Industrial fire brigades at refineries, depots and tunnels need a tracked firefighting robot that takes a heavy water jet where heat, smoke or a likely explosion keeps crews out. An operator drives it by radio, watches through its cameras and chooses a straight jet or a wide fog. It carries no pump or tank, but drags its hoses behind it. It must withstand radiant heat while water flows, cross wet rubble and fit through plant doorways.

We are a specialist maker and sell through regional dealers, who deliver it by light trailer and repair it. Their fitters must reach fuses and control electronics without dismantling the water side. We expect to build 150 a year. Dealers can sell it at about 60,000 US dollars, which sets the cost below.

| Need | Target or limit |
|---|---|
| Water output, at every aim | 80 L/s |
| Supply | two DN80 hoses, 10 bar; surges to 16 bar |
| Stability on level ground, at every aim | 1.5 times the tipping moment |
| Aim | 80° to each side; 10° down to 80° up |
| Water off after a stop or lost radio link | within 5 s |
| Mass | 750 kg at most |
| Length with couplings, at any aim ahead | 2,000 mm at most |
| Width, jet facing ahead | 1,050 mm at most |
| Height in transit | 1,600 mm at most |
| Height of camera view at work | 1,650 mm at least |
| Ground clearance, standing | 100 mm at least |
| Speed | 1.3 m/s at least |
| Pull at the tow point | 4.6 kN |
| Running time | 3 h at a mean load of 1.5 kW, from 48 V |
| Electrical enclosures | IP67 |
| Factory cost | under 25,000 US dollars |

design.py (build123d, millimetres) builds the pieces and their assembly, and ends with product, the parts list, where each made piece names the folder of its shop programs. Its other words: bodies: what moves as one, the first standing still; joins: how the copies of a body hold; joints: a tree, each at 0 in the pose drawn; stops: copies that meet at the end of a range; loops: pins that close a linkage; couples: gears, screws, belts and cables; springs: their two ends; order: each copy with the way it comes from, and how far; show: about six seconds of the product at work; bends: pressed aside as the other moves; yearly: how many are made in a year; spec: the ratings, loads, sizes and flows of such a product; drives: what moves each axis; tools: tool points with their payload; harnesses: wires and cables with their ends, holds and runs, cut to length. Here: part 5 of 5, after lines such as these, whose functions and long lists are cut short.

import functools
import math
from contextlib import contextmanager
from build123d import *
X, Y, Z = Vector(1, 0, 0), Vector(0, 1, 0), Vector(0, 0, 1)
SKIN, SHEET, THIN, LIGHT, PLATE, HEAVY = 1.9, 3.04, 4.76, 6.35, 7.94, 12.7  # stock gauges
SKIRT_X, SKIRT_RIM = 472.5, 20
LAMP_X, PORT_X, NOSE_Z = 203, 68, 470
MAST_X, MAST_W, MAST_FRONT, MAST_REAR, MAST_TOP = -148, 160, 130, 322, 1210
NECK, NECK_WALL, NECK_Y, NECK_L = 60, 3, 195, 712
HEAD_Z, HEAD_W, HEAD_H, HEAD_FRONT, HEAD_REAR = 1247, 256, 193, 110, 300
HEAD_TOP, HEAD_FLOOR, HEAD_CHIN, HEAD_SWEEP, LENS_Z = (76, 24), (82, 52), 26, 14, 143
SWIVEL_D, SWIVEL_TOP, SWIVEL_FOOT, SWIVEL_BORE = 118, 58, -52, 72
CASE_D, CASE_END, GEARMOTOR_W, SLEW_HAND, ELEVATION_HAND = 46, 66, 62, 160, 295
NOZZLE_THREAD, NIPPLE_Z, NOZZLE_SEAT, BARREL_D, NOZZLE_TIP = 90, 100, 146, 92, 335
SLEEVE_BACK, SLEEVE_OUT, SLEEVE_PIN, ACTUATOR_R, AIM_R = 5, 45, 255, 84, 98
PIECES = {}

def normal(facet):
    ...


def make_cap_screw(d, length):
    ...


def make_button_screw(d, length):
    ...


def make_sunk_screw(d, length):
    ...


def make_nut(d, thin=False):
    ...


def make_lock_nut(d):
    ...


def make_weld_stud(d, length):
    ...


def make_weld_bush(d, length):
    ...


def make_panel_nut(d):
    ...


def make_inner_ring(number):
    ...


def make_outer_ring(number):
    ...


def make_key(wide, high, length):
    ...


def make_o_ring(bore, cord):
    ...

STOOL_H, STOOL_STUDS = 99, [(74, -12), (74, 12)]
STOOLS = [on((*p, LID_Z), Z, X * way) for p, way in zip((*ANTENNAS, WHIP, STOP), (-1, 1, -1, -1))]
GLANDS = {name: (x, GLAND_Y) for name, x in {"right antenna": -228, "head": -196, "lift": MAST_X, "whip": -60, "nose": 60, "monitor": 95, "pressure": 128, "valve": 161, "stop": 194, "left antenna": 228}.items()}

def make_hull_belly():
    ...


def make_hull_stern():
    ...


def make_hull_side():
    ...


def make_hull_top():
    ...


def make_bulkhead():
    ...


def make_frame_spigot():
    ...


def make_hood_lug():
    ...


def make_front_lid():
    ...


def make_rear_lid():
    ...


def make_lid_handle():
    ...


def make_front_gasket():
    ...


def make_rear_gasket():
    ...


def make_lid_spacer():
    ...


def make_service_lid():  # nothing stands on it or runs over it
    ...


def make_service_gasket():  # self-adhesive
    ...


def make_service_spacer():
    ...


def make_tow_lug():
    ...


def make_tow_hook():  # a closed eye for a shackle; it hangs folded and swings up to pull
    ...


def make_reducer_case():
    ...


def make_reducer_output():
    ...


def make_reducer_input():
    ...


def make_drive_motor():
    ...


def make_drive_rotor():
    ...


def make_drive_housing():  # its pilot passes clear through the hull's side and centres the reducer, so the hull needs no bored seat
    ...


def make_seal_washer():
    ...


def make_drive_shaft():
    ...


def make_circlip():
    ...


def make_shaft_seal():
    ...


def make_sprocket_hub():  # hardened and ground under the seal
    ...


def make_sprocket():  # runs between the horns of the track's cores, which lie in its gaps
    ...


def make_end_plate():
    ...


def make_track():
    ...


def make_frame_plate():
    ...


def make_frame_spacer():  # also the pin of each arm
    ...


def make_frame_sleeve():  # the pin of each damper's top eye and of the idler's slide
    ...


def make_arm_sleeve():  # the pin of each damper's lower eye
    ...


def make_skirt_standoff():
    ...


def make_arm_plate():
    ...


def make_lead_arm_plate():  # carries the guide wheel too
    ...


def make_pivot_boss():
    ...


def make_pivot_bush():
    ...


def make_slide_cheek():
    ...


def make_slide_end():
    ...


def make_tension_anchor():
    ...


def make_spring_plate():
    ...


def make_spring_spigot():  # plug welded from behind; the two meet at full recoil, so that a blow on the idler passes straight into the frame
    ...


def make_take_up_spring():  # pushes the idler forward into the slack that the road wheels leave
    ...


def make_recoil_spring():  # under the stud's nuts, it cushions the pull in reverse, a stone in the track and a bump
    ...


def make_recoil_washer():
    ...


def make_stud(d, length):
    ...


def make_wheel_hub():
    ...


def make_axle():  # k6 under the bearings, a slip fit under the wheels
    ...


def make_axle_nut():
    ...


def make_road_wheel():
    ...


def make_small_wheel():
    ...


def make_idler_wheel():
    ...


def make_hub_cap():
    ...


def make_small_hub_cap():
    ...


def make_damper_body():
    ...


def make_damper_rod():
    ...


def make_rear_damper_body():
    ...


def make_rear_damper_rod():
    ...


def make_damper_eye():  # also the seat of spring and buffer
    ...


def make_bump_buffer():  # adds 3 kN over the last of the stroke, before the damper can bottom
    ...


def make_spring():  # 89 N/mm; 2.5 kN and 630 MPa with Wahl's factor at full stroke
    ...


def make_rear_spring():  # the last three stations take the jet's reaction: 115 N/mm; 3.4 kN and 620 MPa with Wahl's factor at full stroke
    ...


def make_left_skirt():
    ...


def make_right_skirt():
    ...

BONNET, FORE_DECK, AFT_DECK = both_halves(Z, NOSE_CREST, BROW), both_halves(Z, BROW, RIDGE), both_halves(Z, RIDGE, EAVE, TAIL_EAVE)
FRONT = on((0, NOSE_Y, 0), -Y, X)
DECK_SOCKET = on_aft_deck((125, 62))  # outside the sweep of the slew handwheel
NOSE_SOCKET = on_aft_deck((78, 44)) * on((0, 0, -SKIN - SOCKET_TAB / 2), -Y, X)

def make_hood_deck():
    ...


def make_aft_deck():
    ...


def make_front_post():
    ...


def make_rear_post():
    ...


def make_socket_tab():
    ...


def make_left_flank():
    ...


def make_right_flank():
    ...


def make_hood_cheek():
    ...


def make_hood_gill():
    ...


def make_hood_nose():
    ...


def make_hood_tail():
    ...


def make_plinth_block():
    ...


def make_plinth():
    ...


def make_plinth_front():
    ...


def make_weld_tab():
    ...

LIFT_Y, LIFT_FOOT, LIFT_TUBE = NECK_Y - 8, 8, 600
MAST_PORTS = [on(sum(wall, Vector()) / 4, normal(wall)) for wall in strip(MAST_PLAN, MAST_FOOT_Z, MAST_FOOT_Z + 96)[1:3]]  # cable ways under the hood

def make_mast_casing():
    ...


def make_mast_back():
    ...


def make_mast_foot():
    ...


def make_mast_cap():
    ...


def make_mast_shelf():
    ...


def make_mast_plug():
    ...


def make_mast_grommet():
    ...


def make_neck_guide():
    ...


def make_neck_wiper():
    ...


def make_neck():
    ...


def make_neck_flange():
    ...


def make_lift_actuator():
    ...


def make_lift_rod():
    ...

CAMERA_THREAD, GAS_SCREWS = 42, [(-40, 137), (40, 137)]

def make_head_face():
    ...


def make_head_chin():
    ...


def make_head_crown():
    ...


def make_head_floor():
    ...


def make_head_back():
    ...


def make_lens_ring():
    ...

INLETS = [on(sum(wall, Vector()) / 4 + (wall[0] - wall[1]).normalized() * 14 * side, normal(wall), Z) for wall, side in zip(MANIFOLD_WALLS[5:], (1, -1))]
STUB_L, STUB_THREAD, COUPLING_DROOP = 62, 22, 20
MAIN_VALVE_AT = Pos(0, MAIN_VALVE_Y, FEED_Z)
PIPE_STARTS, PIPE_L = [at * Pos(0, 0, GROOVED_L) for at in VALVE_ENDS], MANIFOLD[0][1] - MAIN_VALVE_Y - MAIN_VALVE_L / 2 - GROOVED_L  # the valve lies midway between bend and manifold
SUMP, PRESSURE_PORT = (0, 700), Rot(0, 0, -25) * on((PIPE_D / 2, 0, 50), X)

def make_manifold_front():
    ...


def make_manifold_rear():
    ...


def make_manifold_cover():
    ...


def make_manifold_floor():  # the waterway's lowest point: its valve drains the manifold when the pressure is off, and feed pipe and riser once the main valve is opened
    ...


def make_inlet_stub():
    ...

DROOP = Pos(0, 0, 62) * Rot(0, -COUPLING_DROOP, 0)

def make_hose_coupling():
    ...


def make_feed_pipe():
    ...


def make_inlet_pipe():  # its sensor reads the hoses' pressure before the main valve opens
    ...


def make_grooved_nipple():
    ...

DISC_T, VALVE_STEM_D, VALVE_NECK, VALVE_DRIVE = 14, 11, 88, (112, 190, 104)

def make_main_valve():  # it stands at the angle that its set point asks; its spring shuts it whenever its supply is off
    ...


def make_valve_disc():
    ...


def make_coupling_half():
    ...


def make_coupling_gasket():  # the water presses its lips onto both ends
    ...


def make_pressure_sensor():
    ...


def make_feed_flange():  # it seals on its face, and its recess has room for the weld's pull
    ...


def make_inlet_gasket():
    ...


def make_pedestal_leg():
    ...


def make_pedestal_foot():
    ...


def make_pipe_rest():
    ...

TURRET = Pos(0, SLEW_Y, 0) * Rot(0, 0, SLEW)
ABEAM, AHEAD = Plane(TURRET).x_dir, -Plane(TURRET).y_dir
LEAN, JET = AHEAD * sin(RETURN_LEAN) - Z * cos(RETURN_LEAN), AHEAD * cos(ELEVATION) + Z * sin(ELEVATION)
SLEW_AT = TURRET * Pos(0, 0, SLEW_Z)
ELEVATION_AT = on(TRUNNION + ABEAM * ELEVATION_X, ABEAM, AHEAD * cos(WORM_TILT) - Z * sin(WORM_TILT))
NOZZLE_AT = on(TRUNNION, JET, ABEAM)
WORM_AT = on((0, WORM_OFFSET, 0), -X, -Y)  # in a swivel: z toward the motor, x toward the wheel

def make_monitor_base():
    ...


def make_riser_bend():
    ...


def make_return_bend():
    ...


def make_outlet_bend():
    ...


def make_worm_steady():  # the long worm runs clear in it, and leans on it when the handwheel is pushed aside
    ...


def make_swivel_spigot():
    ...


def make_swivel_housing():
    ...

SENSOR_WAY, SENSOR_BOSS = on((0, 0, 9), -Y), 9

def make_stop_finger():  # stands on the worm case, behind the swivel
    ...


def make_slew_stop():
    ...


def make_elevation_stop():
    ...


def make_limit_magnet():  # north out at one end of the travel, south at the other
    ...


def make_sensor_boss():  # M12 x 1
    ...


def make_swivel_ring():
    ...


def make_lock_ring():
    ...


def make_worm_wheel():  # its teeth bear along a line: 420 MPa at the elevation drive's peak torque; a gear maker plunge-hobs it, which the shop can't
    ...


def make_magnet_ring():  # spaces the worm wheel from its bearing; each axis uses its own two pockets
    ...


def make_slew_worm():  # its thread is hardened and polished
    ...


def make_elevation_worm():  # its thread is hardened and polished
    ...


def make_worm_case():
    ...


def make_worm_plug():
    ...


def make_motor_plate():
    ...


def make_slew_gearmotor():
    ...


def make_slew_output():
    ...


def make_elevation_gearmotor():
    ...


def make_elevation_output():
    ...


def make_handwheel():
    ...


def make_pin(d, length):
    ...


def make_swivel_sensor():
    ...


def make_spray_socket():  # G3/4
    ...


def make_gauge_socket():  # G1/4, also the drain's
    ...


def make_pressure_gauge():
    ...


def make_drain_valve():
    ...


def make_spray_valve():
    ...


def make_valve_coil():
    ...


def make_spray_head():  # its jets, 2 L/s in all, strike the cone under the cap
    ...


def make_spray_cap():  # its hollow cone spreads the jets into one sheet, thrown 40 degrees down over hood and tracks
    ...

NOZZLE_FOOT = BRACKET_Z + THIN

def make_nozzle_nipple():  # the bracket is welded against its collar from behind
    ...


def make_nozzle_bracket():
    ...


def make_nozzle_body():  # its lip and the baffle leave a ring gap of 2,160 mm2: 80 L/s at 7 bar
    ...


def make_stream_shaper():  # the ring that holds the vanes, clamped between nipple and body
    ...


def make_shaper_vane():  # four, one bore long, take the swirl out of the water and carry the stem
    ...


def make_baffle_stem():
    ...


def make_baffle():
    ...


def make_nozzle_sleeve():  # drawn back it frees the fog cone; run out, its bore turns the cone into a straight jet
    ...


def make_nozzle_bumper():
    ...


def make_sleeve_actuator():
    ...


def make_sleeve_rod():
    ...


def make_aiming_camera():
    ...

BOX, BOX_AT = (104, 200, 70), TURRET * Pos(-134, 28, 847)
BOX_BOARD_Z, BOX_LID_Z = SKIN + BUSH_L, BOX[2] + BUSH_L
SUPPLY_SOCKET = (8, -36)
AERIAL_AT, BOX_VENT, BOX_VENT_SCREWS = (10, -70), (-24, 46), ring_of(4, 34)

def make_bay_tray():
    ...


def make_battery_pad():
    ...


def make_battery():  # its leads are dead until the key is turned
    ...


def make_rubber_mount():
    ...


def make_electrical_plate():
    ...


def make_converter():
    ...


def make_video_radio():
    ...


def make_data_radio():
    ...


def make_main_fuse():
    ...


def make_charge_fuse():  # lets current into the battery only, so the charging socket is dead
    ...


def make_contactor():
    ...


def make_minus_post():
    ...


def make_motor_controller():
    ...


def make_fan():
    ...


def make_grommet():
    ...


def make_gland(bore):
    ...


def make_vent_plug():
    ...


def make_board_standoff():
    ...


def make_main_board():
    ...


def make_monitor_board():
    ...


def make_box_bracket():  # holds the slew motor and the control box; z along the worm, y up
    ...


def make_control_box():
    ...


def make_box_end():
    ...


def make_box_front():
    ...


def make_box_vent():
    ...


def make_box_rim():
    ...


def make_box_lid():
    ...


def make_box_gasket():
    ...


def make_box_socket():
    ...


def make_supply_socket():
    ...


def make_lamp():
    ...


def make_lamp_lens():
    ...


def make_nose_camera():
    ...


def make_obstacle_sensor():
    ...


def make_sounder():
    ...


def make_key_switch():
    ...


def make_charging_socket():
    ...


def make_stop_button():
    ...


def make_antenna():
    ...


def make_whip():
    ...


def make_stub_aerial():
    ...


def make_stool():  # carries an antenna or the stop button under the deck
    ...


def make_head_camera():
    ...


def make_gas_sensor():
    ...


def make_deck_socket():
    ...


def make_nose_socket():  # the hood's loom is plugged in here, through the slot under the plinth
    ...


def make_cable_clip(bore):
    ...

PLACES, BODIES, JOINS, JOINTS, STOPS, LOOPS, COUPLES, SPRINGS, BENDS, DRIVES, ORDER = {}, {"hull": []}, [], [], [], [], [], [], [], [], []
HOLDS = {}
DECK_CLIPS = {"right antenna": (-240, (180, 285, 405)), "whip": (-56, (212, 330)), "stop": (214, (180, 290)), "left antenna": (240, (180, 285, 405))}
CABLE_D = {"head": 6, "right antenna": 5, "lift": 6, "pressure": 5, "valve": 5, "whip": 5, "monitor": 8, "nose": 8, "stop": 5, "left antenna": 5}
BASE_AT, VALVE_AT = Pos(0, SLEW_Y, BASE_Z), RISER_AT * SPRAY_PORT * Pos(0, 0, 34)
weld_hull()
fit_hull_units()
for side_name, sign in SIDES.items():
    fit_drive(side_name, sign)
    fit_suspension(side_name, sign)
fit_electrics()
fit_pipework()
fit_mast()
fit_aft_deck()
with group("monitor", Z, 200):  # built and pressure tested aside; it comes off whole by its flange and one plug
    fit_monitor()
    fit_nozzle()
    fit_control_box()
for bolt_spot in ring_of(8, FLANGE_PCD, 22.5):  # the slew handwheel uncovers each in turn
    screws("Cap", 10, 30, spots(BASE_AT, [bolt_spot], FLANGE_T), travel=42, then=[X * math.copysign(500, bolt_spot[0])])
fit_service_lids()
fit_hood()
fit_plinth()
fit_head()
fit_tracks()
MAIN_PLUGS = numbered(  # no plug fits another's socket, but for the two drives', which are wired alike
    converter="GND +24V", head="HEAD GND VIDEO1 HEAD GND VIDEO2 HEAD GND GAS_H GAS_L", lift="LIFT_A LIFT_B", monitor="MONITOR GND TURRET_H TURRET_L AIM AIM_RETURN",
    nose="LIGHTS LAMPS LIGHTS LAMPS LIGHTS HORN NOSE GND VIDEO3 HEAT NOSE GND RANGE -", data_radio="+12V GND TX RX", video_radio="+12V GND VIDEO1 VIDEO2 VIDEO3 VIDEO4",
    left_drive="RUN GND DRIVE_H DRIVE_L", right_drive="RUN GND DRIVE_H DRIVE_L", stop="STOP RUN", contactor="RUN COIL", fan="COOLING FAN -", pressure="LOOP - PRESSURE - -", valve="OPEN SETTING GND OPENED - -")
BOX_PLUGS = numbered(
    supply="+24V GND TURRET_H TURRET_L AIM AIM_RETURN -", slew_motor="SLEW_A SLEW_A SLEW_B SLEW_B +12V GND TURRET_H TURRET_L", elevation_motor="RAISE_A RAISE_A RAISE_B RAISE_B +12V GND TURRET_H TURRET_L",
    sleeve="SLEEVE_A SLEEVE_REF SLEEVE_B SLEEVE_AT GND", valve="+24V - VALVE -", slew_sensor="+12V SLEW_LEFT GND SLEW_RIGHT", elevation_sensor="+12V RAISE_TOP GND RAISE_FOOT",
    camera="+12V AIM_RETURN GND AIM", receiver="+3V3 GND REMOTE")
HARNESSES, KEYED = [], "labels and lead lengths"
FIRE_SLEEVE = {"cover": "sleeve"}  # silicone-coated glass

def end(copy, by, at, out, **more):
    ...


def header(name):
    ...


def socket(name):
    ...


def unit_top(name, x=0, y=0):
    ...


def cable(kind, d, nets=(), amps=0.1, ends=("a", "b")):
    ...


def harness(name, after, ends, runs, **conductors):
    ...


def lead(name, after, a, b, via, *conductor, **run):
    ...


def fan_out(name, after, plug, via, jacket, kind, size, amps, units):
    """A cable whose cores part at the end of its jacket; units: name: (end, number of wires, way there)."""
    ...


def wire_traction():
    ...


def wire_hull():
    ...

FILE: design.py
def wire_deck():
    under = lambda k, depth: STOOLS[k] * Pos(0, 0, STOOL_H - depth)
    clipped = lambda name: [f"{name} gland", *[f"{name} {k + 1}" for k in range(len(DECK_CLIPS[name][1]))]]
    for k, (name, aerial, radio, spot) in enumerate((("left antenna", "Antenna-1", "Video radio", (21, 25)), ("right antenna", "Antenna-2", "Data radio", (-21, 28)), ("whip", "Whip-1", "Data radio", (-21, 6)))):
        lead(name.title(), "Stop button-1", end(f"{radio}-1", "SMA", unit_top(radio, *spot), Z, after="Battery-1", fitted_in_place=True), end(aerial, "SMA", under(k, 18), -Z), clipped(name), "coax", CABLE_D[name])
    inside = lambda name: {**header(name), "after": "Battery-1"}
    lead("Stop", "Stop button-1", inside("stop"), end("Stop button-1", "M8 3", under(3, 26), -Z, exit=Vector(0.6, -0.8, 0)), clipped("stop"), "2x0.34 cable", CABLE_D["stop"], MAIN_PLUGS["stop"][1], 0.3)
    lead("Lift", "@mast", inside("lift"), end("Lift actuator-1", "M12 4", (MAST_X, LIFT_Y - 22, MAST_PORTS[1].position.Z), -Y), ["lift gland"], "2x0.75 cable", CABLE_D["lift"], MAIN_PLUGS["lift"][1], 2)
    sensor = Plane(PIPE_STARTS[1] * PRESSURE_PORT * Pos(0, 0, 64))
    lead("Pressure", "@mast", inside("pressure"), end("Pressure sensor-1", "M12 4", sensor.origin, sensor.z_dir, exit=-Y), ["pressure gland", "actuator"], "2x0.34 screened cable", CABLE_D["pressure"], MAIN_PLUGS["pressure"][1], 0.02)
    lead("Main valve", "@mast", inside("valve"), end("Main valve-1", "M12 4", MAIN_VALVE_AT * Pos(GLANDS["valve"][0], -30, VALVE_DRIVE[2] / 2), Z, exit=-Y), ["valve gland"], "4x0.34 cable", CABLE_D["valve"], MAIN_PLUGS["valve"][1], 1.7)
    rear = lambda copy, by, at, **more: end(copy, by, at * Pos(0, 0, -16), -Plane(at).z_dir, after="Button screw M6x10-1", **more)
    harness("Deck", "@mast", {"a": inside("monitor"), "b": rear("Deck socket-1", "M17 7", DECK_SOCKET)}, [["a", "monitor gland", "b"]], cables=[monitor_cable(MAIN_PLUGS["monitor"][1])])
    lead("Nose link", "@mast", inside("nose"), rear("Nose socket-1", "M17 17", NOSE_SOCKET, exit=-Plane(NOSE_SOCKET).y_dir), ["nose gland"], "14x0.25 screened cable", CABLE_D["nose"], MAIN_PLUGS["nose"][1], 0.5)
    back = lambda copy, x, depth=40: end(copy, "M8 4", FRONT * Pos(x, NOSE_Z, -depth), Y, keyed=KEYED)
    fan_out("nose", HOLDS["hood 2"]["by"], end("Nose socket-1", "M17 17", NOSE_SOCKET * Pos(0, 0, 10), Plane(NOSE_SOCKET).z_dir, after="@hood"), ["hood 1", "hood 2"], {"at": [110, -385, 571], "along": list(-Y)}, "14x0.25 screened cable", "0.25 mm2", 0.5,
            {"left lamp": (back("Lamp-2", LAMP_X), 2, []), "right lamp": (back("Lamp-1", -LAMP_X), 2, []), "sounder": (back("Sounder-1", 0, 22 + SKIN), 2, []),
             "camera": (back("Nose camera-1", -PORT_X), 4, []), "sensor": (back("Obstacle sensor-1", PORT_X), 3, [])})
    eye = lambda k, y: end(f"Head camera-{k}", "M8 4", (MAST_X, y, HEAD_Z + LENS_Z - 25), -Z, keyed=KEYED, fitted_in_place=True)
    fan_out("head", "@mast", header("head"), ["head gland", list(MAST_PORTS[0].position + X * MAST_X), "mast foot", [MAST_X - 71, 215, 790], [MAST_X - 71, 252, 840], "mast", [MAST_X - 31, 252, 450], "neck foot", "neck top"],
            {"at": [MAST_X + 12, NECK_Y + 17, HEAD_Z + 25], "along": list(Z), "body": "lift"}, "10x0.14 screened robot cable", "0.14 mm2", 0.3,
            {"ahead": (eye(1, HEAD_FRONT + 45), 3, []), "astern": (eye(2, HEAD_REAR - 45), 3, []), "gas": (end("Gas sensor-1", "M8 4", (MAST_X + 40, GAS_SCREWS[0][1], HEAD_Z + SKIN + 46), Z, keyed=KEYED, fitted_in_place=True), 4, [])})


def monitor_cable(nets):
    """Two supply cores, and a screened twisted pair each for CAN and video."""
    hybrid = cable("6x0.25 screened twisted-pair robot cable", CABLE_D["monitor"], nets)
    for core in hybrid["cores"][:2]:
        core[3:] = f"{core[3]} 1.3 mm2", 9
    return hybrid


def turret(*points):
    return [list((TURRET * Pos(*p)).position) for p in points]


def wire_monitor():
    harness("Slew loop", None, {"a": end("Supply socket-1", "M17 7", BOX_AT * Pos(*SUPPLY_SOCKET, -10), -Z, exit=ABEAM), "b": end("Deck socket-1", "M17 7", DECK_SOCKET * Pos(0, 0, 10), normal(FORE_DECK), exit=-X)},
            [{"via": ["a", *turret((-66, 2, 818), (-40, 52, 830)), "turret", [25, -198, 657], [135, -185, 620], [140, -65, 625], "plinth", [-48, 12, 640], [5, 70, 645], "b"], **FIRE_SLEEVE}], cables=[monitor_cable(BOX_PLUGS["supply"][1])])
    motor = lambda swivel, along, aside, up: swivel * WORM_AT * Pos(along, aside, CASE_END + GEARMOTOR_W / 2 + 1 + up)
    sensor = lambda swivel: (swivel * SENSOR_WAY * Pos(0, 0, SWIVEL_D / 2 + SENSOR_BOSS + 7)).position
    rise = -Plane(ELEVATION_AT).x_dir
    for name, there, via, amps in (("slew motor", end("Slew gearmotor-1", "lead", motor(SLEW_AT, 125, 0, 30), -ABEAM), turret((-172, -35, 740)), 1.75),
                                   ("elevation motor", end("Elevation gearmotor-1", "lead", motor(ELEVATION_AT, 65, -30, 0), -ABEAM), turret((0, -63, 805)), 1.75),
                                   ("slew sensor", end("Swivel sensor-1", "lead", sensor(SLEW_AT) + Z * 10, Z), turret((-70, -65, 770)), 0.1),
                                   ("elevation sensor", end("Swivel sensor-2", "lead", sensor(ELEVATION_AT) + rise * 10, rise),
                                    [*turret((-105, -82, 780), (0, -63, 825)), "elevation motor", *turret((158, -93, 890)), "motor cap"], 0.1),
                                   ("valve", end("Valve coil-1", "lead", VALVE_AT * Pos(-71, 0, 32), -Z), [*turret((-90, -38, 775)), "box"], 0.5),
                                   ("sleeve", end("Sleeve actuator-1", "lead", NOZZLE_AT * Pos(-ACTUATOR_R - 19, -16, NOZZLE_FOOT + 15), -ABEAM), turret((-175, -135, 745)), 1)):
        nets = BOX_PLUGS[name][1]
        lead(name.title(), None, socket(name), there, via, *{4: ("4x0.5 robot cable", 5), 5: ("5x0.34 robot cable", 5), 8: ("8x0.25 screened twisted-pair robot cable", 6)}[len(nets)], nets, amps,
             **(FIRE_SLEEVE if "motor" in name else {}))
    harness("Aiming camera", None, {"a": {**socket("camera"), "fitted_in_place": True}, "b": end("Aiming camera-1", "lead", NOZZLE_AT * Pos(0, -AIM_R, NOZZLE_FOOT), -JET)},
            [{"via": ["a", "slew motor"], "cover": "spiral"}, {"via": ["slew motor", *turret((-105, -55, 640), (-15, -165, 610)), "b"], "cover": "grey conduit 12"}],
            cables=[cable("4x0.25 screened twisted-pair robot cable", 6, BOX_PLUGS["camera"][1], 0.2)])
    harness("Receiver", "Box gasket-1", {"a": {"board": "Monitor board-1", "ref": BOX_PLUGS["receiver"][0]}, "b": end("Stub aerial-1", "lead", BOX_AT * Pos(*AERIAL_AT, BOX_LID_Z + SKIN - 10), -Z)},
            [{"via": ["a", "b"], "cover": "twisted"}], wires=[[net, f"a.{k}", f"b.{k}", f"AWG26 {colour}", 0.1] for k, (net, colour) in enumerate(zip(BOX_PLUGS["receiver"][1], ("red", "black", "white")), 1)])


wire_traction()
wire_hull()
wire_deck()
wire_monitor()

if __name__ == "__main__":
    assembly = Compound(children=[
        *[at * make_hull_belly() for at in PLACES["Hull belly"]],  # Hull belly
        *[at * make_hull_stern() for at in PLACES["Hull stern"]],  # Hull stern
        *[at * make_hull_side() for at in PLACES["Hull side"]],  # Hull side
        *[at * make_bay_tray() for at in PLACES["Bay tray"]],  # Bay tray
        *[at * make_weld_stud(6, 16) for at in PLACES["Weld stud M6x16"]],  # Weld stud M6x16
        *[at * make_bulkhead() for at in PLACES["Bulkhead"]],  # Bulkhead
        *[at * make_hull_top() for at in PLACES["Hull top"]],  # Hull top
        *[at * make_hood_lug() for at in PLACES["Hood lug"]],  # Hood lug
        *[at * make_weld_stud(8, 30) for at in PLACES["Weld stud M8x30"]],  # Weld stud M8x30
        *[at * make_weld_stud(8, 25) for at in PLACES["Weld stud M8x25"]],  # Weld stud M8x25
        *[at * make_frame_spigot() for at in PLACES["Frame spigot"]],  # Frame spigot
        *[at * make_tow_lug() for at in PLACES["Tow lug"]],  # Tow lug
        *[at * make_grommet() for at in PLACES["Grommet"]],  # Grommet
        *[at * make_cable_clip(18) for at in PLACES["Cable clip 18"]],  # Cable clip 18
        *[at * make_motor_controller() for at in PLACES["Motor controller"]],  # Motor controller
        *[at * make_lock_nut(6) for at in PLACES["Lock nut M6"]],  # Lock nut M6
        *[at * make_reducer_case() for at in PLACES["Reducer case"]],  # Reducer case
        *[at * make_reducer_output() for at in PLACES["Reducer output"]],  # Reducer output
        *[at * make_reducer_input() for at in PLACES["Reducer input"]],  # Reducer input
        *[at * make_drive_motor() for at in PLACES["Drive motor"]],  # Drive motor
        *[at * make_drive_rotor() for at in PLACES["Drive rotor"]],  # Drive rotor
        *[at * make_key(6, 6, 28) for at in PLACES["Key 6x6x28"]],  # Key 6x6x28
        *[at * make_cap_screw(8, 25) for at in PLACES["Cap screw M8x25"]],  # Cap screw M8x25
        *[at * make_drive_housing() for at in PLACES["Drive housing"]],  # Drive housing
        *[at * make_drive_shaft() for at in PLACES["Drive shaft"]],  # Drive shaft
        *[at * make_inner_ring(6209) for at in PLACES["Inner ring 6209"]],  # Inner ring 6209
        *[at * make_outer_ring(6209) for at in PLACES["Outer ring 6209"]],  # Outer ring 6209
        *[at * make_circlip() for at in PLACES["Circlip"]],  # Circlip
        *[at * make_shaft_seal() for at in PLACES["Shaft seal"]],  # Shaft seal
        *[at * make_o_ring(142, 2.5) for at in PLACES["O ring 142x2.5"]],  # O ring 142x2.5
        *[at * make_key(14, 9, 100) for at in PLACES["Key 14x9x100"]],  # Key 14x9x100
        *[at * make_key(14, 9, 50) for at in PLACES["Key 14x9x50"]],  # Key 14x9x50
        *[at * make_seal_washer() for at in PLACES["Seal washer"]],  # Seal washer
        *[at * make_cap_screw(10, 45) for at in PLACES["Cap screw M10x45"]],  # Cap screw M10x45
        *[at * make_sprocket_hub() for at in PLACES["Sprocket hub"]],  # Sprocket hub
        *[at * make_end_plate() for at in PLACES["End plate"]],  # End plate
        *[at * make_cap_screw(12, 30) for at in PLACES["Cap screw M12x30"]],  # Cap screw M12x30
        *[at * make_frame_plate() for at in PLACES["Frame plate"]],  # Frame plate
        *[at * make_wheel_hub() for at in PLACES["Wheel hub"]],  # Wheel hub
        *[at * make_tension_anchor() for at in PLACES["Tension anchor"]],  # Tension anchor
        *[at * make_spring_spigot() for at in PLACES["Spring spigot"]],  # Spring spigot
        *[at * make_skirt_standoff() for at in PLACES["Skirt standoff"]],  # Skirt standoff
        *[at * make_frame_spacer() for at in PLACES["Frame spacer"]],  # Frame spacer
        *[at * make_take_up_spring() for at in PLACES["Take-up spring"]],  # Take-up spring
        *[at * make_slide_cheek() for at in PLACES["Slide cheek"]],  # Slide cheek
        *[at * make_slide_end() for at in PLACES["Slide end"]],  # Slide end
        *[at * make_spring_plate() for at in PLACES["Spring plate"]],  # Spring plate
        *[at * make_stud(12, 100) for at in PLACES["Stud M12x100"]],  # Stud M12x100
        *[at * make_frame_sleeve() for at in PLACES["Frame sleeve"]],  # Frame sleeve
        *[at * make_nut(12, thin=True) for at in PLACES["Thin nut M12"]],  # Thin nut M12
        *[at * make_nut(12) for at in PLACES["Nut M12"]],  # Nut M12
        *[at * make_recoil_washer() for at in PLACES["Recoil washer"]],  # Recoil washer
        *[at * make_recoil_spring() for at in PLACES["Recoil spring"]],  # Recoil spring
        *[at * make_cap_screw(10, 90) for at in PLACES["Cap screw M10x90"]],  # Cap screw M10x90
        *[at * make_lock_nut(10) for at in PLACES["Lock nut M10"]],  # Lock nut M10
        *[at * make_arm_plate() for at in PLACES["Arm plate"]],  # Arm plate
        *[at * make_pivot_boss() for at in PLACES["Pivot boss"]],  # Pivot boss
        *[at * make_pivot_bush() for at in PLACES["Pivot bush"]],  # Pivot bush
        *[at * make_rear_damper_body() for at in PLACES["Rear damper body"]],  # Rear damper body
        *[at * make_rear_damper_rod() for at in PLACES["Rear damper rod"]],  # Rear damper rod
        *[at * make_bump_buffer() for at in PLACES["Bump buffer"]],  # Bump buffer
        *[at * make_rear_spring() for at in PLACES["Rear spring"]],  # Rear spring
        *[at * make_damper_eye() for at in PLACES["Damper eye"]],  # Damper eye
        *[at * make_arm_sleeve() for at in PLACES["Arm sleeve"]],  # Arm sleeve
        *[at * make_cap_screw(10, 75) for at in PLACES["Cap screw M10x75"]],  # Cap screw M10x75
        *[at * make_damper_body() for at in PLACES["Damper body"]],  # Damper body
        *[at * make_damper_rod() for at in PLACES["Damper rod"]],  # Damper rod
        *[at * make_spring() for at in PLACES["Spring"]],  # Spring
        *[at * make_lead_arm_plate() for at in PLACES["Lead arm plate"]],  # Lead arm plate
        *[at * make_cap_screw(12, 100) for at in PLACES["Cap screw M12x100"]],  # Cap screw M12x100
        *[at * make_lock_nut(12) for at in PLACES["Lock nut M12"]],  # Lock nut M12
        *[at * make_axle() for at in PLACES["Axle"]],  # Axle
        *[at * make_inner_ring(6205) for at in PLACES["Inner ring 6205"]],  # Inner ring 6205
        *[at * make_outer_ring(6205) for at in PLACES["Outer ring 6205"]],  # Outer ring 6205
        *[at * make_road_wheel() for at in PLACES["Road wheel"]],  # Road wheel
        *[at * make_axle_nut() for at in PLACES["Axle nut"]],  # Axle nut
        *[at * make_hub_cap() for at in PLACES["Hub cap"]],  # Hub cap
        *[at * make_sunk_screw(4, 16) for at in PLACES["Sunk screw M4x16"]],  # Sunk screw M4x16
        *[at * make_small_wheel() for at in PLACES["Small wheel"]],  # Small wheel
        *[at * make_small_hub_cap() for at in PLACES["Small hub cap"]],  # Small hub cap
        *[at * make_idler_wheel() for at in PLACES["Idler wheel"]],  # Idler wheel
        *[at * make_fan() for at in PLACES["Fan"]],  # Fan
        *[at * make_cap_screw(4, 30) for at in PLACES["Cap screw M4x30"]],  # Cap screw M4x30
        *[at * make_key_switch() for at in PLACES["Key switch"]],  # Key switch
        *[at * make_panel_nut(22) for at in PLACES["Panel nut M22"]],  # Panel nut M22
        *[at * make_charging_socket() for at in PLACES["Charging socket"]],  # Charging socket
        *[at * make_cable_clip(8) for at in PLACES["Cable clip 8"]],  # Cable clip 8
        *[at * make_rubber_mount() for at in PLACES["Rubber mount"]],  # Rubber mount
        *[at * make_electrical_plate() for at in PLACES["Electrical plate"]],  # Electrical plate
        *[at * make_converter() for at in PLACES["Converter"]],  # Converter
        *[at * make_cap_screw(4, 10) for at in PLACES["Cap screw M4x10"]],  # Cap screw M4x10
        *[at * make_video_radio() for at in PLACES["Video radio"]],  # Video radio
        *[at * make_data_radio() for at in PLACES["Data radio"]],  # Data radio
        *[at * make_main_fuse() for at in PLACES["Main fuse"]],  # Main fuse
        *[at * make_contactor() for at in PLACES["Contactor"]],  # Contactor
        *[at * make_minus_post() for at in PLACES["Minus post"]],  # Minus post
        *[at * make_charge_fuse() for at in PLACES["Charge fuse"]],  # Charge fuse
        *[at * make_board_standoff() for at in PLACES["Board standoff"]],  # Board standoff
        *[at * make_main_board() for at in PLACES["Main board"]],  # Main board
        *[at * make_cap_screw(3, 6) for at in PLACES["Cap screw M3x6"]],  # Cap screw M3x6
        *[at * make_cap_screw(6, 12) for at in PLACES["Cap screw M6x12"]],  # Cap screw M6x12
        *[at * make_battery_pad() for at in PLACES["Battery pad"]],  # Battery pad
        *[at * make_lid_spacer() for at in PLACES["Lid spacer"]],  # Lid spacer
        *[at * make_battery() for at in PLACES["Battery"]],  # Battery
        *[at * make_cap_screw(8, 20) for at in PLACES["Cap screw M8x20"]],  # Cap screw M8x20
        *[at * make_vent_plug() for at in PLACES["Vent plug"]],  # Vent plug
        *[at * make_gland(5) for at in PLACES["Gland 5"]],  # Gland 5
        *[at * make_gland(6) for at in PLACES["Gland 6"]],  # Gland 6
        *[at * make_gland(8) for at in PLACES["Gland 8"]],  # Gland 8
        *[at * make_front_gasket() for at in PLACES["Front gasket"]],  # Front gasket
        *[at * make_front_lid() for at in PLACES["Front lid"]],  # Front lid
        *[at * make_weld_stud(8, 20) for at in PLACES["Weld stud M8x20"]],  # Weld stud M8x20
        *[at * make_lid_handle() for at in PLACES["Lid handle"]],  # Lid handle
        *[at * make_lock_nut(8) for at in PLACES["Lock nut M8"]],  # Lock nut M8
        *[at * make_rear_gasket() for at in PLACES["Rear gasket"]],  # Rear gasket
        *[at * make_rear_lid() for at in PLACES["Rear lid"]],  # Rear lid
        *[at * make_front_post() for at in PLACES["Front post"]],  # Front post
        *[at * make_rear_post() for at in PLACES["Rear post"]],  # Rear post
        *[at * make_cable_clip(5) for at in PLACES["Cable clip 5"]],  # Cable clip 5
        *[at * make_stool() for at in PLACES["Stool"]],  # Stool
        *[at * make_antenna() for at in PLACES["Antenna"]],  # Antenna
        *[at * make_whip() for at in PLACES["Whip"]],  # Whip
        *[at * make_stop_button() for at in PLACES["Stop button"]],  # Stop button
        *[at * make_main_valve() for at in PLACES["Main valve"]],  # Main valve
        *[at * make_valve_disc() for at in PLACES["Valve disc"]],  # Valve disc
        *[at * make_coupling_gasket() for at in PLACES["Coupling gasket"]],  # Coupling gasket
        *[at * make_feed_pipe() for at in PLACES["Feed pipe"]],  # Feed pipe
        *[at * make_grooved_nipple() for at in PLACES["Grooved nipple"]],  # Grooved nipple
        *[at * make_outlet_bend() for at in PLACES["Outlet bend"]],  # Outlet bend
        *[at * make_feed_flange() for at in PLACES["Feed flange"]],  # Feed flange
        *[at * make_pedestal_leg() for at in PLACES["Pedestal leg"]],  # Pedestal leg
        *[at * make_pedestal_foot() for at in PLACES["Pedestal foot"]],  # Pedestal foot
        *[at * make_coupling_half() for at in PLACES["Coupling half"]],  # Coupling half
        *[at * make_inlet_pipe() for at in PLACES["Inlet pipe"]],  # Inlet pipe
        *[at * make_pipe_rest() for at in PLACES["Pipe rest"]],  # Pipe rest
        *[at * make_manifold_front() for at in PLACES["Manifold front"]],  # Manifold front
        *[at * make_manifold_rear() for at in PLACES["Manifold rear"]],  # Manifold rear
        *[at * make_inlet_stub() for at in PLACES["Inlet stub"]],  # Inlet stub
        *[at * make_manifold_cover() for at in PLACES["Manifold cover"]],  # Manifold cover
        *[at * make_manifold_floor() for at in PLACES["Manifold floor"]],  # Manifold floor
        *[at * make_gauge_socket() for at in PLACES["Gauge socket"]],  # Gauge socket
        *[at * make_drain_valve() for at in PLACES["Drain valve"]],  # Drain valve
        *[at * make_pressure_sensor() for at in PLACES["Pressure sensor"]],  # Pressure sensor
        *[at * make_inlet_gasket() for at in PLACES["Inlet gasket"]],  # Inlet gasket
        *[at * make_hose_coupling() for at in PLACES["Hose coupling"]],  # Hose coupling
        *[at * make_mast_casing() for at in PLACES["Mast casing"]],  # Mast casing
        *[at * make_mast_foot() for at in PLACES["Mast foot"]],  # Mast foot
        *[at * make_mast_cap() for at in PLACES["Mast cap"]],  # Mast cap
        *[at * make_weld_tab() for at in PLACES["Weld tab"]],  # Weld tab
        *[at * make_mast_grommet() for at in PLACES["Mast grommet"]],  # Mast grommet
        *[at * make_cable_clip(6) for at in PLACES["Cable clip 6"]],  # Cable clip 6
        *[at * make_neck_wiper() for at in PLACES["Neck wiper"]],  # Neck wiper
        *[at * make_neck_guide() for at in PLACES["Neck guide"]],  # Neck guide
        *[at * make_cap_screw(5, 20) for at in PLACES["Cap screw M5x20"]],  # Cap screw M5x20
        *[at * make_lift_actuator() for at in PLACES["Lift actuator"]],  # Lift actuator
        *[at * make_lift_rod() for at in PLACES["Lift rod"]],  # Lift rod
        *[at * make_cap_screw(6, 20) for at in PLACES["Cap screw M6x20"]],  # Cap screw M6x20
        *[at * make_mast_shelf() for at in PLACES["Mast shelf"]],  # Mast shelf
        *[at * make_button_screw(4, 10) for at in PLACES["Button screw M4x10"]],  # Button screw M4x10
        *[at * make_neck() for at in PLACES["Neck"]],  # Neck
        *[at * make_neck_flange() for at in PLACES["Neck flange"]],  # Neck flange
        *[at * make_pin(8, 60) for at in PLACES["Pin 8x60"]],  # Pin 8x60
        *[at * make_mast_back() for at in PLACES["Mast back"]],  # Mast back
        *[at * make_button_screw(4, 8) for at in PLACES["Button screw M4x8"]],  # Button screw M4x8
        *[at * make_aft_deck() for at in PLACES["Aft deck"]],  # Aft deck
        *[at * make_hood_tail() for at in PLACES["Hood tail"]],  # Hood tail
        *[at * make_socket_tab() for at in PLACES["Socket tab"]],  # Socket tab
        *[at * make_deck_socket() for at in PLACES["Deck socket"]],  # Deck socket
        *[at * make_nose_socket() for at in PLACES["Nose socket"]],  # Nose socket
        *[at * make_button_screw(6, 10) for at in PLACES["Button screw M6x10"]],  # Button screw M6x10
        *[at * make_mast_plug() for at in PLACES["Mast plug"]],  # Mast plug
        *[at * make_monitor_base() for at in PLACES["Monitor base"]],  # Monitor base
        *[at * make_swivel_spigot() for at in PLACES["Swivel spigot"]],  # Swivel spigot
        *[at * make_slew_stop() for at in PLACES["Slew stop"]],  # Slew stop
        *[at * make_o_ring(95, 2.5) for at in PLACES["O ring 95x2.5"]],  # O ring 95x2.5
        *[at * make_swivel_ring() for at in PLACES["Swivel ring"]],  # Swivel ring
        *[at * make_inner_ring(61817) for at in PLACES["Inner ring 61817"]],  # Inner ring 61817
        *[at * make_outer_ring(61817) for at in PLACES["Outer ring 61817"]],  # Outer ring 61817
        *[at * make_worm_wheel() for at in PLACES["Worm wheel"]],  # Worm wheel
        *[at * make_magnet_ring() for at in PLACES["Magnet ring"]],  # Magnet ring
        *[at * make_limit_magnet() for at in PLACES["Limit magnet"]],  # Limit magnet
        *[at * make_lock_ring() for at in PLACES["Lock ring"]],  # Lock ring
        *[at * make_o_ring(77.5, 2.5) for at in PLACES["O ring 77.5x2.5"]],  # O ring 77.5x2.5
        *[at * make_riser_bend() for at in PLACES["Riser bend"]],  # Riser bend
        *[at * make_spray_socket() for at in PLACES["Spray socket"]],  # Spray socket
        *[at * make_swivel_housing() for at in PLACES["Swivel housing"]],  # Swivel housing
        *[at * make_sensor_boss() for at in PLACES["Sensor boss"]],  # Sensor boss
        *[at * make_worm_case() for at in PLACES["Worm case"]],  # Worm case
        *[at * make_stop_finger() for at in PLACES["Stop finger"]],  # Stop finger
        *[at * make_box_bracket() for at in PLACES["Box bracket"]],  # Box bracket
        *[at * make_return_bend() for at in PLACES["Return bend"]],  # Return bend
        *[at * make_motor_plate() for at in PLACES["Motor plate"]],  # Motor plate
        *[at * make_worm_steady() for at in PLACES["Worm steady"]],  # Worm steady
        *[at * make_inner_ring(6202) for at in PLACES["Inner ring 6202"]],  # Inner ring 6202
        *[at * make_outer_ring(6202) for at in PLACES["Outer ring 6202"]],  # Outer ring 6202
        *[at * make_swivel_sensor() for at in PLACES["Swivel sensor"]],  # Swivel sensor
        *[at * make_elevation_stop() for at in PLACES["Elevation stop"]],  # Elevation stop
        *[at * make_nozzle_nipple() for at in PLACES["Nozzle nipple"]],  # Nozzle nipple
        *[at * make_nozzle_bracket() for at in PLACES["Nozzle bracket"]],  # Nozzle bracket
        *[at * make_elevation_gearmotor() for at in PLACES["Elevation gearmotor"]],  # Elevation gearmotor
        *[at * make_elevation_output() for at in PLACES["Elevation output"]],  # Elevation output
        *[at * make_cap_screw(6, 16) for at in PLACES["Cap screw M6x16"]],  # Cap screw M6x16
        *[at * make_elevation_worm() for at in PLACES["Elevation worm"]],  # Elevation worm
        *[at * make_worm_plug() for at in PLACES["Worm plug"]],  # Worm plug
        *[at * make_pin(4, 24) for at in PLACES["Pin 4x24"]],  # Pin 4x24
        *[at * make_handwheel() for at in PLACES["Handwheel"]],  # Handwheel
        *[at * make_slew_gearmotor() for at in PLACES["Slew gearmotor"]],  # Slew gearmotor
        *[at * make_slew_output() for at in PLACES["Slew output"]],  # Slew output
        *[at * make_slew_worm() for at in PLACES["Slew worm"]],  # Slew worm
        *[at * make_pressure_gauge() for at in PLACES["Pressure gauge"]],  # Pressure gauge
        *[at * make_spray_valve() for at in PLACES["Spray valve"]],  # Spray valve
        *[at * make_valve_coil() for at in PLACES["Valve coil"]],  # Valve coil
        *[at * make_spray_head() for at in PLACES["Spray head"]],  # Spray head
        *[at * make_spray_cap() for at in PLACES["Spray cap"]],  # Spray cap
        *[at * make_o_ring(87.5, 2.5) for at in PLACES["O ring 87.5x2.5"]],  # O ring 87.5x2.5
        *[at * make_nozzle_body() for at in PLACES["Nozzle body"]],  # Nozzle body
        *[at * make_baffle_stem() for at in PLACES["Baffle stem"]],  # Baffle stem
        *[at * make_shaper_vane() for at in PLACES["Shaper vane"]],  # Shaper vane
        *[at * make_stream_shaper() for at in PLACES["Stream shaper"]],  # Stream shaper
        *[at * make_baffle() for at in PLACES["Baffle"]],  # Baffle
        *[at * make_sunk_screw(10, 60) for at in PLACES["Sunk screw M10x60"]],  # Sunk screw M10x60
        *[at * make_sleeve_actuator() for at in PLACES["Sleeve actuator"]],  # Sleeve actuator
        *[at * make_sleeve_rod() for at in PLACES["Sleeve rod"]],  # Sleeve rod

        *[at * make_aiming_camera() for at in PLACES["Aiming camera"]],  # Aiming camera
        *[at * make_cap_screw(5, 12) for at in PLACES["Cap screw M5x12"]],  # Cap screw M5x12
        *[at * make_nozzle_sleeve() for at in PLACES["Nozzle sleeve"]],  # Nozzle sleeve
        *[at * make_nozzle_bumper() for at in PLACES["Nozzle bumper"]],  # Nozzle bumper
        *[at * make_cap_screw(6, 40) for at in PLACES["Cap screw M6x40"]],  # Cap screw M6x40
        *[at * make_cable_clip(9) for at in PLACES["Cable clip 9"]],  # Cable clip 9
        *[at * make_cable_clip(17) for at in PLACES["Cable clip 17"]],  # Cable clip 17
        *[at * make_control_box() for at in PLACES["Control box"]],  # Control box
        *[at * make_box_end() for at in PLACES["Box end"]],  # Box end
        *[at * make_box_front() for at in PLACES["Box front"]],  # Box front
        *[at * make_weld_bush(4, 6) for at in PLACES["Weld bush M4x6"]],  # Weld bush M4x6
        *[at * make_weld_bush(3, 6) for at in PLACES["Weld bush M3x6"]],  # Weld bush M3x6
        *[at * make_weld_stud(5, 16) for at in PLACES["Weld stud M5x16"]],  # Weld stud M5x16
        *[at * make_box_rim() for at in PLACES["Box rim"]],  # Box rim
        *[at * make_box_vent() for at in PLACES["Box vent"]],  # Box vent
        *[at * make_button_screw(4, 6) for at in PLACES["Button screw M4x6"]],  # Button screw M4x6
        *[at * make_lock_nut(5) for at in PLACES["Lock nut M5"]],  # Lock nut M5
        *[at * make_monitor_board() for at in PLACES["Monitor board"]],  # Monitor board
        *[at * make_box_socket() for at in PLACES["Box socket"]],  # Box socket
        *[at * make_supply_socket() for at in PLACES["Supply socket"]],  # Supply socket
        *[at * make_panel_nut(12) for at in PLACES["Panel nut M12"]],  # Panel nut M12
        *[at * make_panel_nut(17) for at in PLACES["Panel nut M17"]],  # Panel nut M17
        *[at * make_box_gasket() for at in PLACES["Box gasket"]],  # Box gasket
        *[at * make_box_lid() for at in PLACES["Box lid"]],  # Box lid
        *[at * make_stub_aerial() for at in PLACES["Stub aerial"]],  # Stub aerial
        *[at * make_cap_screw(10, 30) for at in PLACES["Cap screw M10x30"]],  # Cap screw M10x30
        *[at * make_service_gasket() for at in PLACES["Service gasket"]],  # Service gasket
        *[at * make_service_spacer() for at in PLACES["Service spacer"]],  # Service spacer
        *[at * make_service_lid() for at in PLACES["Service lid"]],  # Service lid
        *[at * make_hood_deck() for at in PLACES["Hood deck"]],  # Hood deck
        *[at * make_hood_cheek() for at in PLACES["Hood cheek"]],  # Hood cheek
        *[at * make_hood_gill() for at in PLACES["Hood gill"]],  # Hood gill
        *[at * make_left_flank() for at in PLACES["Left flank"]],  # Left flank
        *[at * make_right_flank() for at in PLACES["Right flank"]],  # Right flank
        *[at * make_hood_nose() for at in PLACES["Hood nose"]],  # Hood nose
        *[at * make_weld_stud(4, 10) for at in PLACES["Weld stud M4x10"]],  # Weld stud M4x10
        *[at * make_plinth_block() for at in PLACES["Plinth block"]],  # Plinth block
        *[at * make_lamp() for at in PLACES["Lamp"]],  # Lamp
        *[at * make_lamp_lens() for at in PLACES["Lamp lens"]],  # Lamp lens
        *[at * make_panel_nut(60) for at in PLACES["Panel nut M60"]],  # Panel nut M60
        *[at * make_nose_camera() for at in PLACES["Nose camera"]],  # Nose camera
        *[at * make_panel_nut(30) for at in PLACES["Panel nut M30"]],  # Panel nut M30
        *[at * make_obstacle_sensor() for at in PLACES["Obstacle sensor"]],  # Obstacle sensor
        *[at * make_panel_nut(42) for at in PLACES["Panel nut M42"]],  # Panel nut M42
        *[at * make_sounder() for at in PLACES["Sounder"]],  # Sounder
        *[at * make_lock_nut(4) for at in PLACES["Lock nut M4"]],  # Lock nut M4
        *[at * make_plinth_front() for at in PLACES["Plinth front"]],  # Plinth front
        *[at * make_plinth() for at in PLACES["Plinth"]],  # Plinth
        *[at * make_head_face() for at in PLACES["Head face"]],  # Head face
        *[at * make_head_chin() for at in PLACES["Head chin"]],  # Head chin
        *[at * make_head_crown() for at in PLACES["Head crown"]],  # Head crown
        *[at * make_head_floor() for at in PLACES["Head floor"]],  # Head floor
        *[at * make_head_camera() for at in PLACES["Head camera"]],  # Head camera
        *[at * make_lens_ring() for at in PLACES["Lens ring"]],  # Lens ring
        *[at * make_gas_sensor() for at in PLACES["Gas sensor"]],  # Gas sensor
        *[at * make_cap_screw(5, 10) for at in PLACES["Cap screw M5x10"]],  # Cap screw M5x10
        *[at * make_head_back() for at in PLACES["Head back"]],  # Head back
        *[at * make_sprocket() for at in PLACES["Sprocket"]],  # Sprocket
        *[at * make_track() for at in PLACES["Track"]],  # Track
        *[at * make_left_skirt() for at in PLACES["Left skirt"]],  # Left skirt
        *[at * make_button_screw(6, 12) for at in PLACES["Button screw M6x12"]],  # Button screw M6x12
        *[at * make_right_skirt() for at in PLACES["Right skirt"]],  # Right skirt
        *[at * make_tow_hook() for at in PLACES["Tow hook"]],  # Tow hook
        *[at * make_cap_screw(12, 60) for at in PLACES["Cap screw M12x60"]],  # Cap screw M12x60
    ])

product = {
    "name": "Tracked firefighting robot",
    "yearly": 150,

    "pieces": PIECES,
    "bodies": BODIES,
    "joins": JOINS,
    "joints": JOINTS,
    "stops": STOPS,
    "loops": LOOPS,
    "couples": COUPLES,
    "springs": SPRINGS,
    "bends": BENDS,
    "drives": DRIVES,
    "tools": [{"on": "Baffle-1", "at": list((NOZZLE_AT * Pos(0, 0, NOZZLE_TIP + 10)).position), "payload_kg": 2}],  # the water in the barrel
    # The jet pushes back with 515 N a bar, half of that as fog; the robot's weight holds 1900 N m about its last road wheels and 2300 abeam.
    # The hoses are charged against the shut main valve. The main board reads their pressure there, and its set point opens the valve only as far as keeps the jet, as aimed and shaped, to two thirds of that:
    # at 7 bar a full straight jet goes down to 30 degrees and fog to 5; lower down the valve throttles it, to 3.3 bar (55 L/s) when level and 2.5 bar at the lowest aim. Nozzle and sleeve wait for the valve.
    # The stop button, a dead supply, sensor or radio link, a surge or a tilt each let its spring shut it; in 3 s, which adds under 2 bar in two hoses of 60 m.
    "order": ORDER,
    # 48 V, 140 A: battery (switched by the key), main fuse, contactor, two controllers; each runs its motor, Hall sensors and brake.
    # 48 V, 12 A: charging socket, charge fuse with its blocking diode, battery. The battery's BMS cuts overloads before the main fuse blows, and the key resets it.
    # 24 V, 16 A: the battery's auxiliary output, converter (20 A), main board; it drives main valve, lift, lamps, sounder, fan and contactor, and feeds the monitor board.
    # 12 V, 3 A: made on the main board for the radios and the pressure sensor; head and nose each have a short-proof regulator of 1 A for their cameras and sensors.
    # Three CAN buses, on transceivers that bear 60 V: the controllers' stays inside the hull, the monitor and the head's gas sensor each have their own.
    # At each of their seven plugs on the boards a TVS array clamps the pair at 44 V; it stands off a short to the 24 V rail
    # Monitor (12.3 A at most), lift (2.4), main valve (2.2), lamps (1.5) and stop loop (0.6) have electronic current limits. With one of them shorted and all else running,
    # the converter gives 19.2 A until that branch is shed, so the rail holds and the tracks still drive; only a fault in the stop loop halts them, as it must.
    # 24 V, 9 A: the monitor board reads the currents of slew and elevation from their drivers and holds each to 3.5 A, the sleeve to 1.4 A; it also feeds spray valve and aiming camera.
    # It reads both gearmotors' absolute encoders, which follow the handwheels with the power off, both limit switches and the sleeve's potentiometer.
    # The stop button lies in series with the contactor's coil, the controllers' enable and the relay that feeds main valve, lift and monitor: it stops the water too.
    "harnesses": HARNESSES,
    "show": [{"light": True, "seconds": 0.3},
             {"move": {"left track": 360, "right track": 360}, "seconds": 1.2, "steady": True},
             {"move": {"lift": 400, "slew": 50}, "seconds": 1.2},
             {"move": {"elevation": 40, "sleeve": SLEEVE_OUT, "main valve": 90}, "seconds": 1},
             {"move": {"slew": 0, "elevation": 0, "sleeve": -SLEEVE_BACK}, "seconds": 0.9},
             {"move": {"slew": -50, "elevation": -30}, "seconds": 0.9},
             {"move": {"slew": 0, "elevation": 0, "sleeve": 0, "lift": 0, "main valve": 0}, "seconds": 1.2}],
    # IP67 holds for the hull, the control box and each unit outside them; hood, mast and head are vented covers
    "spec": {"grams": 660000, "size": [2 * SKIRT_X, None, HEAD_Z + HEAD_H], "volts": 48, "watts": 1500, "ip": 67, "run_hours": 3,
             "flows": [{"of": "water", "bar": 10, "in": list((INLETS[0] * Pos(0, 0, STUB_L) * DROOP * Pos(0, 0, 120)).position), "out": list((NOZZLE_AT * Pos(26, 0, NOZZLE_TIP - 40)).position),
                        "open": {"main valve": 90}, "shut": {"main valve": 0}}],
             "loads": [{"on": "Nozzle body-1", "newtons": 3600, "way": list(-JET)},  # the jet's reaction at 80 L/s
                       {"on": "Tow lug-1", "newtons": 2300, "way": list(Y)}, {"on": "Tow lug-2", "newtons": 2300, "way": list(Y)}, {"in": "Feed pipe-1", "bar": 10}, {"in": "Inlet pipe-1", "bar": 16}]},
}
